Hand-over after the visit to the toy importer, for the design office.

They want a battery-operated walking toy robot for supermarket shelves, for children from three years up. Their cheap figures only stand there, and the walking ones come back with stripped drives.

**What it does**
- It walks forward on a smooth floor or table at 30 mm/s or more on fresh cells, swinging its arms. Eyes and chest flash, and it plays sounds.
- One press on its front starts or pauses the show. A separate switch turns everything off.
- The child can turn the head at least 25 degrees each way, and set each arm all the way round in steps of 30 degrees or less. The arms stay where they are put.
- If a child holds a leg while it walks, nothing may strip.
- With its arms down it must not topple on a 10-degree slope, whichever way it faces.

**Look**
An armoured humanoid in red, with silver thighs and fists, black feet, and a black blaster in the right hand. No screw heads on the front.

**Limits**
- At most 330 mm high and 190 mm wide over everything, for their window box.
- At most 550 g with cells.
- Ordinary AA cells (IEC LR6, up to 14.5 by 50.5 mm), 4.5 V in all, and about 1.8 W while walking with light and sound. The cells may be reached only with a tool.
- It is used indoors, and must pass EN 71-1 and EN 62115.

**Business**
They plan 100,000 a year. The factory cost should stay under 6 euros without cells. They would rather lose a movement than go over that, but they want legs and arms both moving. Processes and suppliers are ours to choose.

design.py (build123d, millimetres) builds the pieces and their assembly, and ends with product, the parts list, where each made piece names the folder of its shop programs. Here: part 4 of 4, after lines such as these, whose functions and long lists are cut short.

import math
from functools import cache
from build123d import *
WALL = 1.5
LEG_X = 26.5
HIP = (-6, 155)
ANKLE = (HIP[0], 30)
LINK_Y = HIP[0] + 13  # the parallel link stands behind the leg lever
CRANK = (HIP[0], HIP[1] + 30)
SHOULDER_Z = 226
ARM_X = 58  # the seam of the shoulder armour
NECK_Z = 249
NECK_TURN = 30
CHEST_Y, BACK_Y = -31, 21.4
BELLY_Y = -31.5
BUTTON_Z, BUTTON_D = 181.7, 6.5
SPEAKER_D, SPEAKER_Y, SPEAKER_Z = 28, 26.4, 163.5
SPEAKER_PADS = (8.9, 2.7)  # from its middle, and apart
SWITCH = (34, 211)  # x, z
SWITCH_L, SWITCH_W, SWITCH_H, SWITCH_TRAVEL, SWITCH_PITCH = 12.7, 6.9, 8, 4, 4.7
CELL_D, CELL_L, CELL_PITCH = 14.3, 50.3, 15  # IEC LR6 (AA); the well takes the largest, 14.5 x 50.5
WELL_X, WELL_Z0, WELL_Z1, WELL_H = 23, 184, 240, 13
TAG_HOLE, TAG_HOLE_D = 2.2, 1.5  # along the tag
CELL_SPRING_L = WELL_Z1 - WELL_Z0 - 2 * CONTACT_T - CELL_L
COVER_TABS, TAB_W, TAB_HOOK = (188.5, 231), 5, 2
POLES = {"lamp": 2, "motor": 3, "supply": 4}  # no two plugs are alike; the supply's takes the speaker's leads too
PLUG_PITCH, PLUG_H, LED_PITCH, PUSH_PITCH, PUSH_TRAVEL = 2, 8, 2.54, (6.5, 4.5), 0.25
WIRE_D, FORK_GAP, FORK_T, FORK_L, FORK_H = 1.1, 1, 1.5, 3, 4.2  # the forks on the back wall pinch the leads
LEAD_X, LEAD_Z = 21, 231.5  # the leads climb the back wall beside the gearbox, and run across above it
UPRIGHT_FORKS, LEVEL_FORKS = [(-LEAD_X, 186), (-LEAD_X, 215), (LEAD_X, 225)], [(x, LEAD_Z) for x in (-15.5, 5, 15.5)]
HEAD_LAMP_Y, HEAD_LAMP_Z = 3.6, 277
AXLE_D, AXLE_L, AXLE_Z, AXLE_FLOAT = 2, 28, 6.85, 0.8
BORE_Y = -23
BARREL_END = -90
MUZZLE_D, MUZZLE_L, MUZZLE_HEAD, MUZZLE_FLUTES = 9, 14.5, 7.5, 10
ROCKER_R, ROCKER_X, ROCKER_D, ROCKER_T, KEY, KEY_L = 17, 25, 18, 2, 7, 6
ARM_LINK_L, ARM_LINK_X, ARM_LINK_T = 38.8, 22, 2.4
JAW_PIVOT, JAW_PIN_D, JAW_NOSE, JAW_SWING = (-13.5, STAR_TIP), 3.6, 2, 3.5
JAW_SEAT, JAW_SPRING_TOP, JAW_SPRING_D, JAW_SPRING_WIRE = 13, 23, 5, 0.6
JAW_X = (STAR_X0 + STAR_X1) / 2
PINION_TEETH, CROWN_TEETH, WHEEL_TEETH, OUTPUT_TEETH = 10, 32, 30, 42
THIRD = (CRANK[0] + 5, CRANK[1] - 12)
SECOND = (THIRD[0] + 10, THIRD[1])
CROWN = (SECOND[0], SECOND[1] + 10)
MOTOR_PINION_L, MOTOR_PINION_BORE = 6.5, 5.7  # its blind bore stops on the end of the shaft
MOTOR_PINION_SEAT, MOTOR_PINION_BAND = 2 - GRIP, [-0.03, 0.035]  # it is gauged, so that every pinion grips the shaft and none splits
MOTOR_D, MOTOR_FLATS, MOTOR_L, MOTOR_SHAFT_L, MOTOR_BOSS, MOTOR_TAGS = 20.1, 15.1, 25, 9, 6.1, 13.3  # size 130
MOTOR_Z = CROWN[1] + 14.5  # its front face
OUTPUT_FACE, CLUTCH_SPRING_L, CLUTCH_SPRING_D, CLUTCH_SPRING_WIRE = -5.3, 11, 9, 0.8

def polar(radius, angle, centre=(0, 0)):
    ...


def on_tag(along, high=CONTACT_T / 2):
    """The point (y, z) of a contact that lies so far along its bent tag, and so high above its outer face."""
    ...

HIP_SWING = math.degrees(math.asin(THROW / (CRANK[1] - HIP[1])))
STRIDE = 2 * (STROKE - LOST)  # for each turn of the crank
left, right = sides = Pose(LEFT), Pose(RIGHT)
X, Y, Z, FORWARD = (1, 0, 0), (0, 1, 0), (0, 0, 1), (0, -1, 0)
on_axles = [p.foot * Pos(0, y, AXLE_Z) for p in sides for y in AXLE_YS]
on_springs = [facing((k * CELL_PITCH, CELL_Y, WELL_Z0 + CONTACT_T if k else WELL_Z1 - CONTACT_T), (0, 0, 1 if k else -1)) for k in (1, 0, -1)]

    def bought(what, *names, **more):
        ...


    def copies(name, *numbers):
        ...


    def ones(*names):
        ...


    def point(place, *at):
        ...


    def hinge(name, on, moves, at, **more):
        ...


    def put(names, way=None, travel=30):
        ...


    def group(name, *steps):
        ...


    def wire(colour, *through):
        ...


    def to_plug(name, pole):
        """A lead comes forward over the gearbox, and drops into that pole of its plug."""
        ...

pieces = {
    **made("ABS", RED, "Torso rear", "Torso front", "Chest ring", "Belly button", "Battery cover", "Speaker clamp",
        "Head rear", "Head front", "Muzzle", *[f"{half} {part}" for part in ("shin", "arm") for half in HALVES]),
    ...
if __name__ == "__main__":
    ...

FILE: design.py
    for name, poles in POLES.items():
        pieces |= bought(f"socket JST S{poles}B-PH-K, {poles} poles, 2 A", f"{name.title()} socket", material="pa6", finish="white plastic", grams=0.075 * poles)
        pieces |= bought(f"plug JST PHR-{poles} with crimp contacts, 2 A", f"{name.title()} plug", material="pa6", finish="white plastic", grams=0.06 * poles)
    sockets, plugs = ([f"{name.title()} {part}-1" for name in POLES] for part in ("socket", "plug"))

    bodies = {
        "frame": ["Torso rear-1"],
        "rotor": ones("Motor shaft", "Motor pinion"),
        "crown gear": ones("Crown gear"),
        "second gear": ones("Second gear"),
        "third gear": ones("Third gear"),
        "crank": ones("Crankshaft", "Clutch plate", "Output gear", "Clutch spring", "Spring collar", "Left crank", "Right crank") + copies("Crank screw", 1, 2),
        "head": ones("Head rear", "Head front", "Visor", "Head lamp", "Friction ring") + copies("Head screw", 1, 2, 3),
        "button": ones("Push plunger", "Belly button"),
        "power lever": ones("Power lever"),
    }
    joins = [["Motor pinion-1", "Motor shaft-1", "press"], ["Belly button-1", "Push plunger-1", "press"], ["Head lamp-1", "Head rear-1", "glue"]]
    joins += [[part, "Crankshaft-1", "press"] for part in ones("Clutch plate", "Spring collar", "Left crank", "Right crank")]
    joins += [[part, "Left gearbox-1", "press"] for part in copies("Hip pin", 1, 2) + ["Crank bush-1"]]
    joins += [[part, "Right gearbox-1", "press"] for part in copies("Hip pin", 3, 4) + ["Crank bush-2"]] + [["Speaker gasket-1", "Torso rear-1", "glue"]]
    joins += [[f"Cell spring-{k}", contact, "solder"] for k, contact in enumerate(["Bridge contact-1", "Bridge contact-2", "End contact-1"], 1)]
    # The plugs hold by their own friction bumps, which aren't drawn
    joins += [[part, "Board-1", "solder"] for part in ones("Chest lamp", "Push switch") + sockets] + [[*mates, "press"] for mates in zip(plugs, sockets)]
    joints = [
        hinge("crank", "frame", "crank", (0, *CRANK)),
        hinge("third gear", "frame", "third gear", (0, *THIRD)),
        hinge("second gear", "frame", "second gear", (0, *SECOND)),
        hinge("crown gear", "frame", "crown gear", (0, *CROWN)),
        hinge("rotor", "frame", "rotor", (0, CROWN[0], MOTOR_Z), axis=Z),
        hinge("neck", "frame", "head", (0, 0, NECK_Z), axis=Z, range=[-NECK_TURN, NECK_TURN], holds_by=["Friction ring-1", "Torso rear-1"]),
        {"name": "button", "type": "slide", "on": "frame", "moves": "button", "at": [0, BELLY_Y, BUTTON_Z],
            "axis": Y, "range": [0, PUSH_TRAVEL], "holds_by": ones("Push plunger", "Push switch")},
        {"name": "power", "type": "slide", "on": "frame", "moves": "power lever", "at": [SWITCH[0], BACK_Y, SWITCH[1]],
            "axis": Z, "range": [0, SWITCH_TRAVEL], "holds_by": ones("Power lever", "Power switch")},
    ]
    stops = [{"joint": "neck", "at": end, "between": ones("Head rear", "Torso rear")} for end in (-NECK_TURN, NECK_TURN)]
    springs = [{"copy": "Clutch spring-1", "from": ["crank", [OUTPUT_FACE, *CRANK]], "to": ["crank", [OUTPUT_FACE + CLUTCH_SPRING_L, *CRANK]]}]
    springs += [{"copy": f"Cell spring-{k}", "from": ["frame", point(place, 0, 0, 0)], "to": ["frame", point(place, 0, 0, CELL_SPRING_L)]}
                for k, place in enumerate(on_springs, 1)]
    loops, followers, rollers, limb_steps = [], [], [], []

    for k, p in enumerate(sides, 1):
        n, half, pair_of = p.name, p.name.title(), (2 * k - 1, 2 * k)
        outward, inward, leg_x, link_x = (p.hand, 0, 0), (-p.hand, 0, 0), p.hand * LEG_X, p.hand * (ARM_LINK_X + ARM_LINK_T / 2)
        outer, inner = ({part: f"{half} {side} {part}-1" for part in ("thigh", "shin", "arm", "fist")} for side in ("outer", "inner"))
        arm_screws = copies("Arm screw", 3 * k - 2, 3 * k - 1, 3 * k)
        blaster = ones("Outer blaster", "Inner blaster", "Muzzle") + copies("Blaster screw", 1, 2) if p is right else []
        bodies |= {
            f"{n} leg": [f"Leg lever-{k}", outer["thigh"], inner["thigh"], outer["shin"], inner["shin"], *copies("Shin screw", *pair_of)],
            f"{n} parallel link": [f"Parallel link-{k}"],
            f"{n} foot": [f"Foot-{k}", f"Sole-{k}", *copies("Sole screw", *pair_of), *copies("Ankle pin", *pair_of)],
            f"{n} arm link": [f"Arm link-{k}"],
            f"{n} rocker": [f"Rocker-{k}", f"Rocker screw-{k}", f"Shoulder hub-{k}"],
            f"{n} arm": [outer["arm"], inner["arm"], outer["fist"], inner["fist"], f"Jaw spring-{k}", *arm_screws, *blaster],
            f"{n} jaw": [f"Jaw-{k}"],
        }
        joins += [[inner["thigh"], outer["thigh"], "glue"], [inner["fist"], outer["fist"], "glue"],
                  [f"Rocker-{k}", f"Shoulder hub-{k}", "press"]] + [[pin, f"Foot-{k}", "press"] for pin in copies("Ankle pin", *pair_of)]
        stride = [-HIP_SWING - p.hip, HIP_SWING - p.hip]
        jaw_foot, jaw_top = (point(p.arm, p.hand * JAW_X, 0, z) for z in (JAW_SEAT, JAW_SPRING_TOP))
        joints += [
            hinge(f"{n} hip", "frame", f"{n} leg", (leg_x, *HIP), range=stride),
            hinge(f"{n} ankle", f"{n} leg", f"{n} foot", (leg_x, *p.ankle), range=[-stride[1], -stride[0]]),
            hinge(f"{n} parallel link", "frame", f"{n} parallel link", (leg_x, LINK_Y, HIP[1]), range=stride),
            hinge(f"{n} eccentric", "crank", f"{n} arm link", (link_x, *p.eccentric)),
            hinge(f"{n} rocker", "frame", f"{n} rocker", (p.hand * ROCKER_X, 0, SHOULDER_Z)),
            hinge(f"{n} shoulder", f"{n} rocker", f"{n} arm", (p.hand * ARM_X, 0, SHOULDER_Z), holds_by=[f"Jaw-{k}", f"Shoulder hub-{k}"]),
            hinge(f"{n} jaw", f"{n} arm", f"{n} jaw", point(p.arm, p.hand * JAW_X, *JAW_PIVOT), range=[0, JAW_SWING]),
        ]
        followers.append({"joint": f"{n} jaw", "between": [f"Jaw-{k}", f"Shoulder hub-{k}"], "toward": -1})
        springs.append({"copy": f"Jaw spring-{k}", "from": [f"{n} jaw", jaw_foot], "to": [f"{n} arm", jaw_top]})
        loops += [
            {"between": [f"{n} leg", "crank"], "type": "slot", "at": [leg_x, *p.pin], "axis": X, "along": [0, *polar(1, p.hip + 90)]},
            {"between": [f"{n} parallel link", f"{n} foot"], "at": point(p.foot, 0, LINK_Y, ANKLE[1]), "axis": X},
            {"between": [f"{n} arm link", f"{n} rocker"], "at": [link_x, *p.rocker_pin], "axis": X},
        ]
        for j, end in zip(pair_of, ("front", "rear")):
            roller, at, tyres = f"{n} {end}", point(on_axles[j - 1], 0, 0, 0), copies("Tyre", 2 * j - 1, 2 * j)
            bodies |= {f"{roller} axle": [f"Axle-{j}"], f"{roller} wheel": [f"Wheel-{j}", *tyres]}
            joins += [[name, f"Wheel-{j}", "press"] for name in tyres]
            joints += [{"name": f"{roller} axle", "type": "slide", "on": f"{n} foot", "moves": f"{roller} axle", "at": at, "axis": FORWARD, "range": [0, AXLE_FLOAT]},
                       hinge(f"{roller} wheel", f"{roller} axle", f"{roller} wheel", at)]
            rollers.append([f"{roller} wheel", *tyres])
            limb_steps.append(group(f"{roller} roller", put(f"Wheel-{j}"), put(tyres[0], X, 10), put(tyres[1], (-1, 0, 0), 10), put(f"Axle-{j}", X)))
        limb_steps += [
            group(f"{n} sole", put(f"Sole-{k}"), put(f"@{n} front roller", Z), put(f"@{n} rear roller", Z)),
            group(f"{n} leg", put(f"Foot-{k}"), put(f"@{n} sole", (0, 0, -1)), put(copies("Sole screw", *pair_of), (0, 0, -1)),
                  put([f"Leg lever-{k}", f"Parallel link-{k}"], Z), put(copies("Ankle pin", *pair_of), X),
                  put(inner["thigh"], inward), put(outer["thigh"], outward),
                  put(outer["shin"], outward), put(inner["shin"], inward), put(copies("Shin screw", *pair_of), inward)),
            *[group("blaster", put("Outer blaster-1"), put("Muzzle-1", inward),
                put("Inner blaster-1", inward), put(copies("Blaster screw", 1, 2), inward))] * (p is right),
            group(f"{n} fist", put(outer["fist"]), *[put("@blaster", inward)] * (p is right), put(inner["fist"], inward)),
            group(f"{n} arm", put(inner["arm"]), put(f"Shoulder hub-{k}", outward, 45),
                  put(f"Jaw-{k}", outward), put(f"Jaw spring-{k}", outward), put(f"@{n} fist", outward), put(outer["arm"], outward),
                  put(arm_screws, inward)),
            group(f"{n} rocker", put(f"Rocker-{k}"), put(f"Arm link-{k}", inward), put(f"Rocker screw-{k}", inward)),
        ]

    up, down, out, across_x = Z, (0, 0, -1), X, (-1, 0, 0)
    pins_y = BACK_Y - WALL - SWITCH_H - 3.2
    tag_y, tag_z = BACK_Y + on_tag(TAG_HOLE)[0], on_tag(TAG_HOLE)[1]
    lanes = [BACK_Y - WALL - 0.7 - k * (WIRE_D + 0.1) for k in range(3)]  # the leads lie one over the other in the forks
    (_, low_fork), (_, high_fork), (_, switch_fork) = UPRIGHT_FORKS
    (right_fork, _), (middle_fork, _), (left_fork, _) = LEVEL_FORKS
    # Supply: one rail, 4.5 V from three AA cells, 0.4 A walking and 1 A with the motor stalled; wires 28 AWG, plugs 2 A.
    # The power switch lies in the plus lead and is the stop: it cuts motor, lamps and sound. A resettable fuse and a MOSFET against reversed cells follow it on the board.
    # Supply: poles 3 (minus) and 4 (plus) of the 4-pole plug. Speaker: transistor Q3, poles 1 and 2 of the same plug.
    # Motor: transistor Q1 with diode D1, the outer poles of the 3-pole plug. Lamps: transistor Q2; the head's by the 2-pole plug.
    # The push switch and the chest lamp are soldered in the board. There is no brake, encoder or sensor.
    # The leads are cut as drawn, with no spare length: the board sits on the gearbox, so they are laid in their forks and plugged in before the chest goes on.
    cables = [
        wire("red", ((CELL_PITCH, tag_y, WELL_Z1 - tag_z), out), *[((LEAD_X, lanes[0], switch_fork + dz), down) for dz in (4, -1.5)],
             ((26, 16.5, 219), (1, -1, -0.5)), ((30.5, 6, 214), (1, -0.5, -1)), ((SWITCH[0], pins_y, SWITCH[1]), Y)),
        wire("red", ((SWITCH[0], pins_y, SWITCH[1] + SWITCH_PITCH), (-1, 1, 0.5)), ((26.5, 14.5, 220), (-1, 1, 0)),
             *[((LEAD_X, lanes[1], switch_fork + dz), up) for dz in (-1.5, 2)], *[((left_fork + dx, lanes[1], LEAD_Z), across_x) for dx in (1.3, -1.5)],
             ((11.3, 13.5, LEAD_Z + 2), FORWARD), *to_plug("supply", 4)),
        wire("black", ((-CELL_PITCH, tag_y, WELL_Z0 + tag_z), up), *[((-LEAD_X, lanes[0], z), up) for z in (high_fork - 13, high_fork + 12)],
             *[((x, lanes[0], LEAD_Z), out) for x in (right_fork - 1.3, middle_fork + 1.5)], ((10, 13.5, LEAD_Z + 2), FORWARD), *to_plug("supply", 3)),
        *[wire(colour, ((way * MOTOR_TAGS / 2, CROWN[0], MOTOR_Z + MOTOR_L + 3), up), ((way * 4 - 1, 1, LEAD_Z + 2), FORWARD), *to_plug("motor", pole))
          for colour, way, pole in (("blue", 1, 3), ("yellow", -1, 1))],
        *[wire("white", ((-SPEAKER_PADS[0], SPEAKER_Y - 4.2, SPEAKER_Z + way * SPEAKER_PADS[1] / 2), (-0.4, -1, 0)), ((-14, lane, SPEAKER_Z + 5), (-1, 0, 1)),
               *[((-LEAD_X, lane, z), up) for z in (low_fork - 4, high_fork + 12)], *[((x, lane, LEAD_Z), out) for x in (right_fork - 1.3, middle_fork + 1)],
               ((8.2 + way * 0.6, 12.5, LEAD_Z + 2), FORWARD), *to_plug("supply", pole)) for way, pole, lane in ((1, 2, lanes[1]), (-1, 1, lanes[2]))],
        *[wire(colour, ("head", (way * LED_PITCH / 2, HEAD_LAMP_Y + 3.5, HEAD_LAMP_Z), down), ("head", (way * 1.2, 0, 256), down),
               ((way * 1.2, 0, 241), down), *to_plug("lamp", pole)) for colour, way, pole in (("orange", 1, 2), ("black", -1, 1))],
    ]

    order = [
        *limb_steps,
        group("motor", put(ones("Motor", "Motor shaft")), put("Motor pinion-1", down, 12)),
        group("crankshaft", put("Crankshaft-1"), put("Clutch plate-1", across_x), put("Output gear-1", X), put("Clutch spring-1", X), put("Spring collar-1", X)),
        group("gearbox base", put("Right gearbox-1"), put("Crank bush-2", across_x), put(copies("Hip pin", 3, 4), across_x)),
        group("gearbox lid", put("Left gearbox-1"), put("Crank bush-1", X), put(copies("Hip pin", 1, 2), X)),
        # The works hold together by themselves: rod and hip pins stand in the gearbox, and each crank screw keeps a leg, and behind it link, rocker and arm.
        group("works", put("@gearbox base"), put(copies("Gear pin", 1, 2, 3), X),
              put("@crankshaft", X, 40), put("Third gear-1", X), put("Second gear-1", X), put("@motor", X), put("Crown gear-1", X),
              put("@gearbox lid", X), put(copies("Gearbox screw", 1, 2, 3), X),
              put("Left crank-1", X), put("Right crank-1", across_x), put("Shoulder rod-1", X, 55),
              put("@left rocker", X), put("@right rocker", across_x), put("@left leg", X, 40), put("@right leg", across_x, 40),
              put("Crank screw-1", X), put("Crank screw-2", across_x), put("@left arm", X, 40), put("@right arm", across_x, 40)),
        group("head", put("Head front-1"), put("Visor-1", Y), put("@head rear", Y), put(copies("Head screw", 1, 2, 3), Y), put("Friction ring-1", down, 8)),
        group("board", put("Board-1"), put("Chest lamp-1", FORWARD), put(ones("Push switch", "Push plunger"), FORWARD),
              put(sockets, Y), put("Belly button-1", FORWARD)),
        group("ring", put("Chest ring-1"), put("Chest lens-1", Y)),
        group("chest", put("Torso front-1"), put("@ring", FORWARD), put(copies("Ring screw", 1, 2), Y)),
        *[group(f"contact {k}", put(contact), put(f"Cell spring-{k}", down if k == 2 else up))
            for k, contact in enumerate(["Bridge contact-1", "Bridge contact-2", "End contact-1"], 1)],
        group("cover", put("Battery cover-1"), put("Screw keeper-1", FORWARD)),
        put("Torso rear-1"),
        put(["@contact 1", "@contact 2", "@contact 3", "End contact-2"], Y),
        put(ones("Speaker basket", "Speaker cone", "Speaker gasket", "Speaker terminals"), FORWARD),
        put("Speaker clamp-1", FORWARD),
        put(copies("Clamp screw", 1, 2), FORWARD),
        put(ones("Power switch", "Power lever"), FORWARD),
        put("Switch screw-1", FORWARD),
        put("@works", FORWARD, 80),
        put(copies("Mount screw", 1, 2), FORWARD),
        put("@board", FORWARD),
        put(copies("Board screw", 1, 2), FORWARD),
        put(ones("Motor plug", "Supply plug"), up, 6),
        put("@head", FORWARD, 40),
        put("Lamp plug-1", up, 5),
        put("@chest", FORWARD, 60),
        put(copies("Torso screw", 1, 2, 3, 4, 5), Y),
        put(copies("Cell", 1, 2, 3), Y),
        {"put": ["@cover"], "path": [[-TAB_HOOK - 0.1, 0, 0], [0, 30, 0]]},
        put("Cover screw-1", Y),
    ]
    order.insert(0, group("head rear", put("Head rear-1"), put("Head lamp-1", FORWARD)))

    product = {
        "name": "Battery-operated walking toy robot",
        "yearly": 100000,
        "pieces": pieces,
        "bodies": bodies,
        "joins": joins,
        "joints": joints,
        "stops": stops,
        "loops": loops,
        "couples": [
            {"follows": "third gear", "drive": "crank", "ratio": -OUTPUT_TEETH / PINION_TEETH, "between": ones("Third gear", "Output gear")},
            {"follows": "second gear", "drive": "third gear", "ratio": -WHEEL_TEETH / PINION_TEETH, "between": ones("Second gear", "Third gear")},
            {"follows": "crown gear", "drive": "second gear", "ratio": -WHEEL_TEETH / PINION_TEETH, "between": ones("Crown gear", "Second gear")},
            {"follows": "rotor", "drive": "crown gear", "ratio": -CROWN_TEETH / PINION_TEETH, "between": ones("Motor pinion", "Crown gear")},
        ],
        "followers": followers,
        "springs": springs,
        "rolls": {"along": FORWARD, "wheels": rollers},
        # On 4.5 V the motor stalls at 2.7 mN m and idles at 9,400 rpm; through 121:1 at 65% a quarter of that is 0.05 N m, and the clutch slips at 0.07.
        "drives": [{"joint": "crank", "by": ones("Motor", "Motor shaft"), "rated": 0.05, "peak": 0.07, "speed": 360}],
        "tools": [{"on": "Left outer fist-1", "at": point(left.forearm, 0, 0, -49), "payload_kg": 0},
        {"on": "Muzzle-1", "at": point(right.forearm, 0, BORE_Y, BARREL_END - MUZZLE_L), "payload_kg": 0}],
        "tolerances": {"Motor pinion": {"features": [{"at": [MOTOR_PINION_BORE / 2, 0, 0], "d": MOTOR_PINION_SEAT, "size": MOTOR_PINION_BAND}]}},
        "cables": cables,
        "order": order,
        "show": [
            {"move": {"power": SWITCH_TRAVEL, "button": PUSH_TRAVEL}, "light": True, "seconds": 0.4},
            {"move": {"right shoulder": -96, "neck": -25, "button": 0}, "light": True, "seconds": 1},
            {"move": {"crank": 1080, "roll": 3 * STRIDE}, "light": True, "seconds": 3, "steady": True},
            {"move": {"left shoulder": -96, "neck": 25}, "light": True, "seconds": 0.8},
            {"move": {"left shoulder": 0, "right shoulder": 0, "neck": 0}, "light": True, "seconds": 0.8},
        ],
        "spec": {"grams": 425, "volts": 4.5, "watts": 1.8},
    }
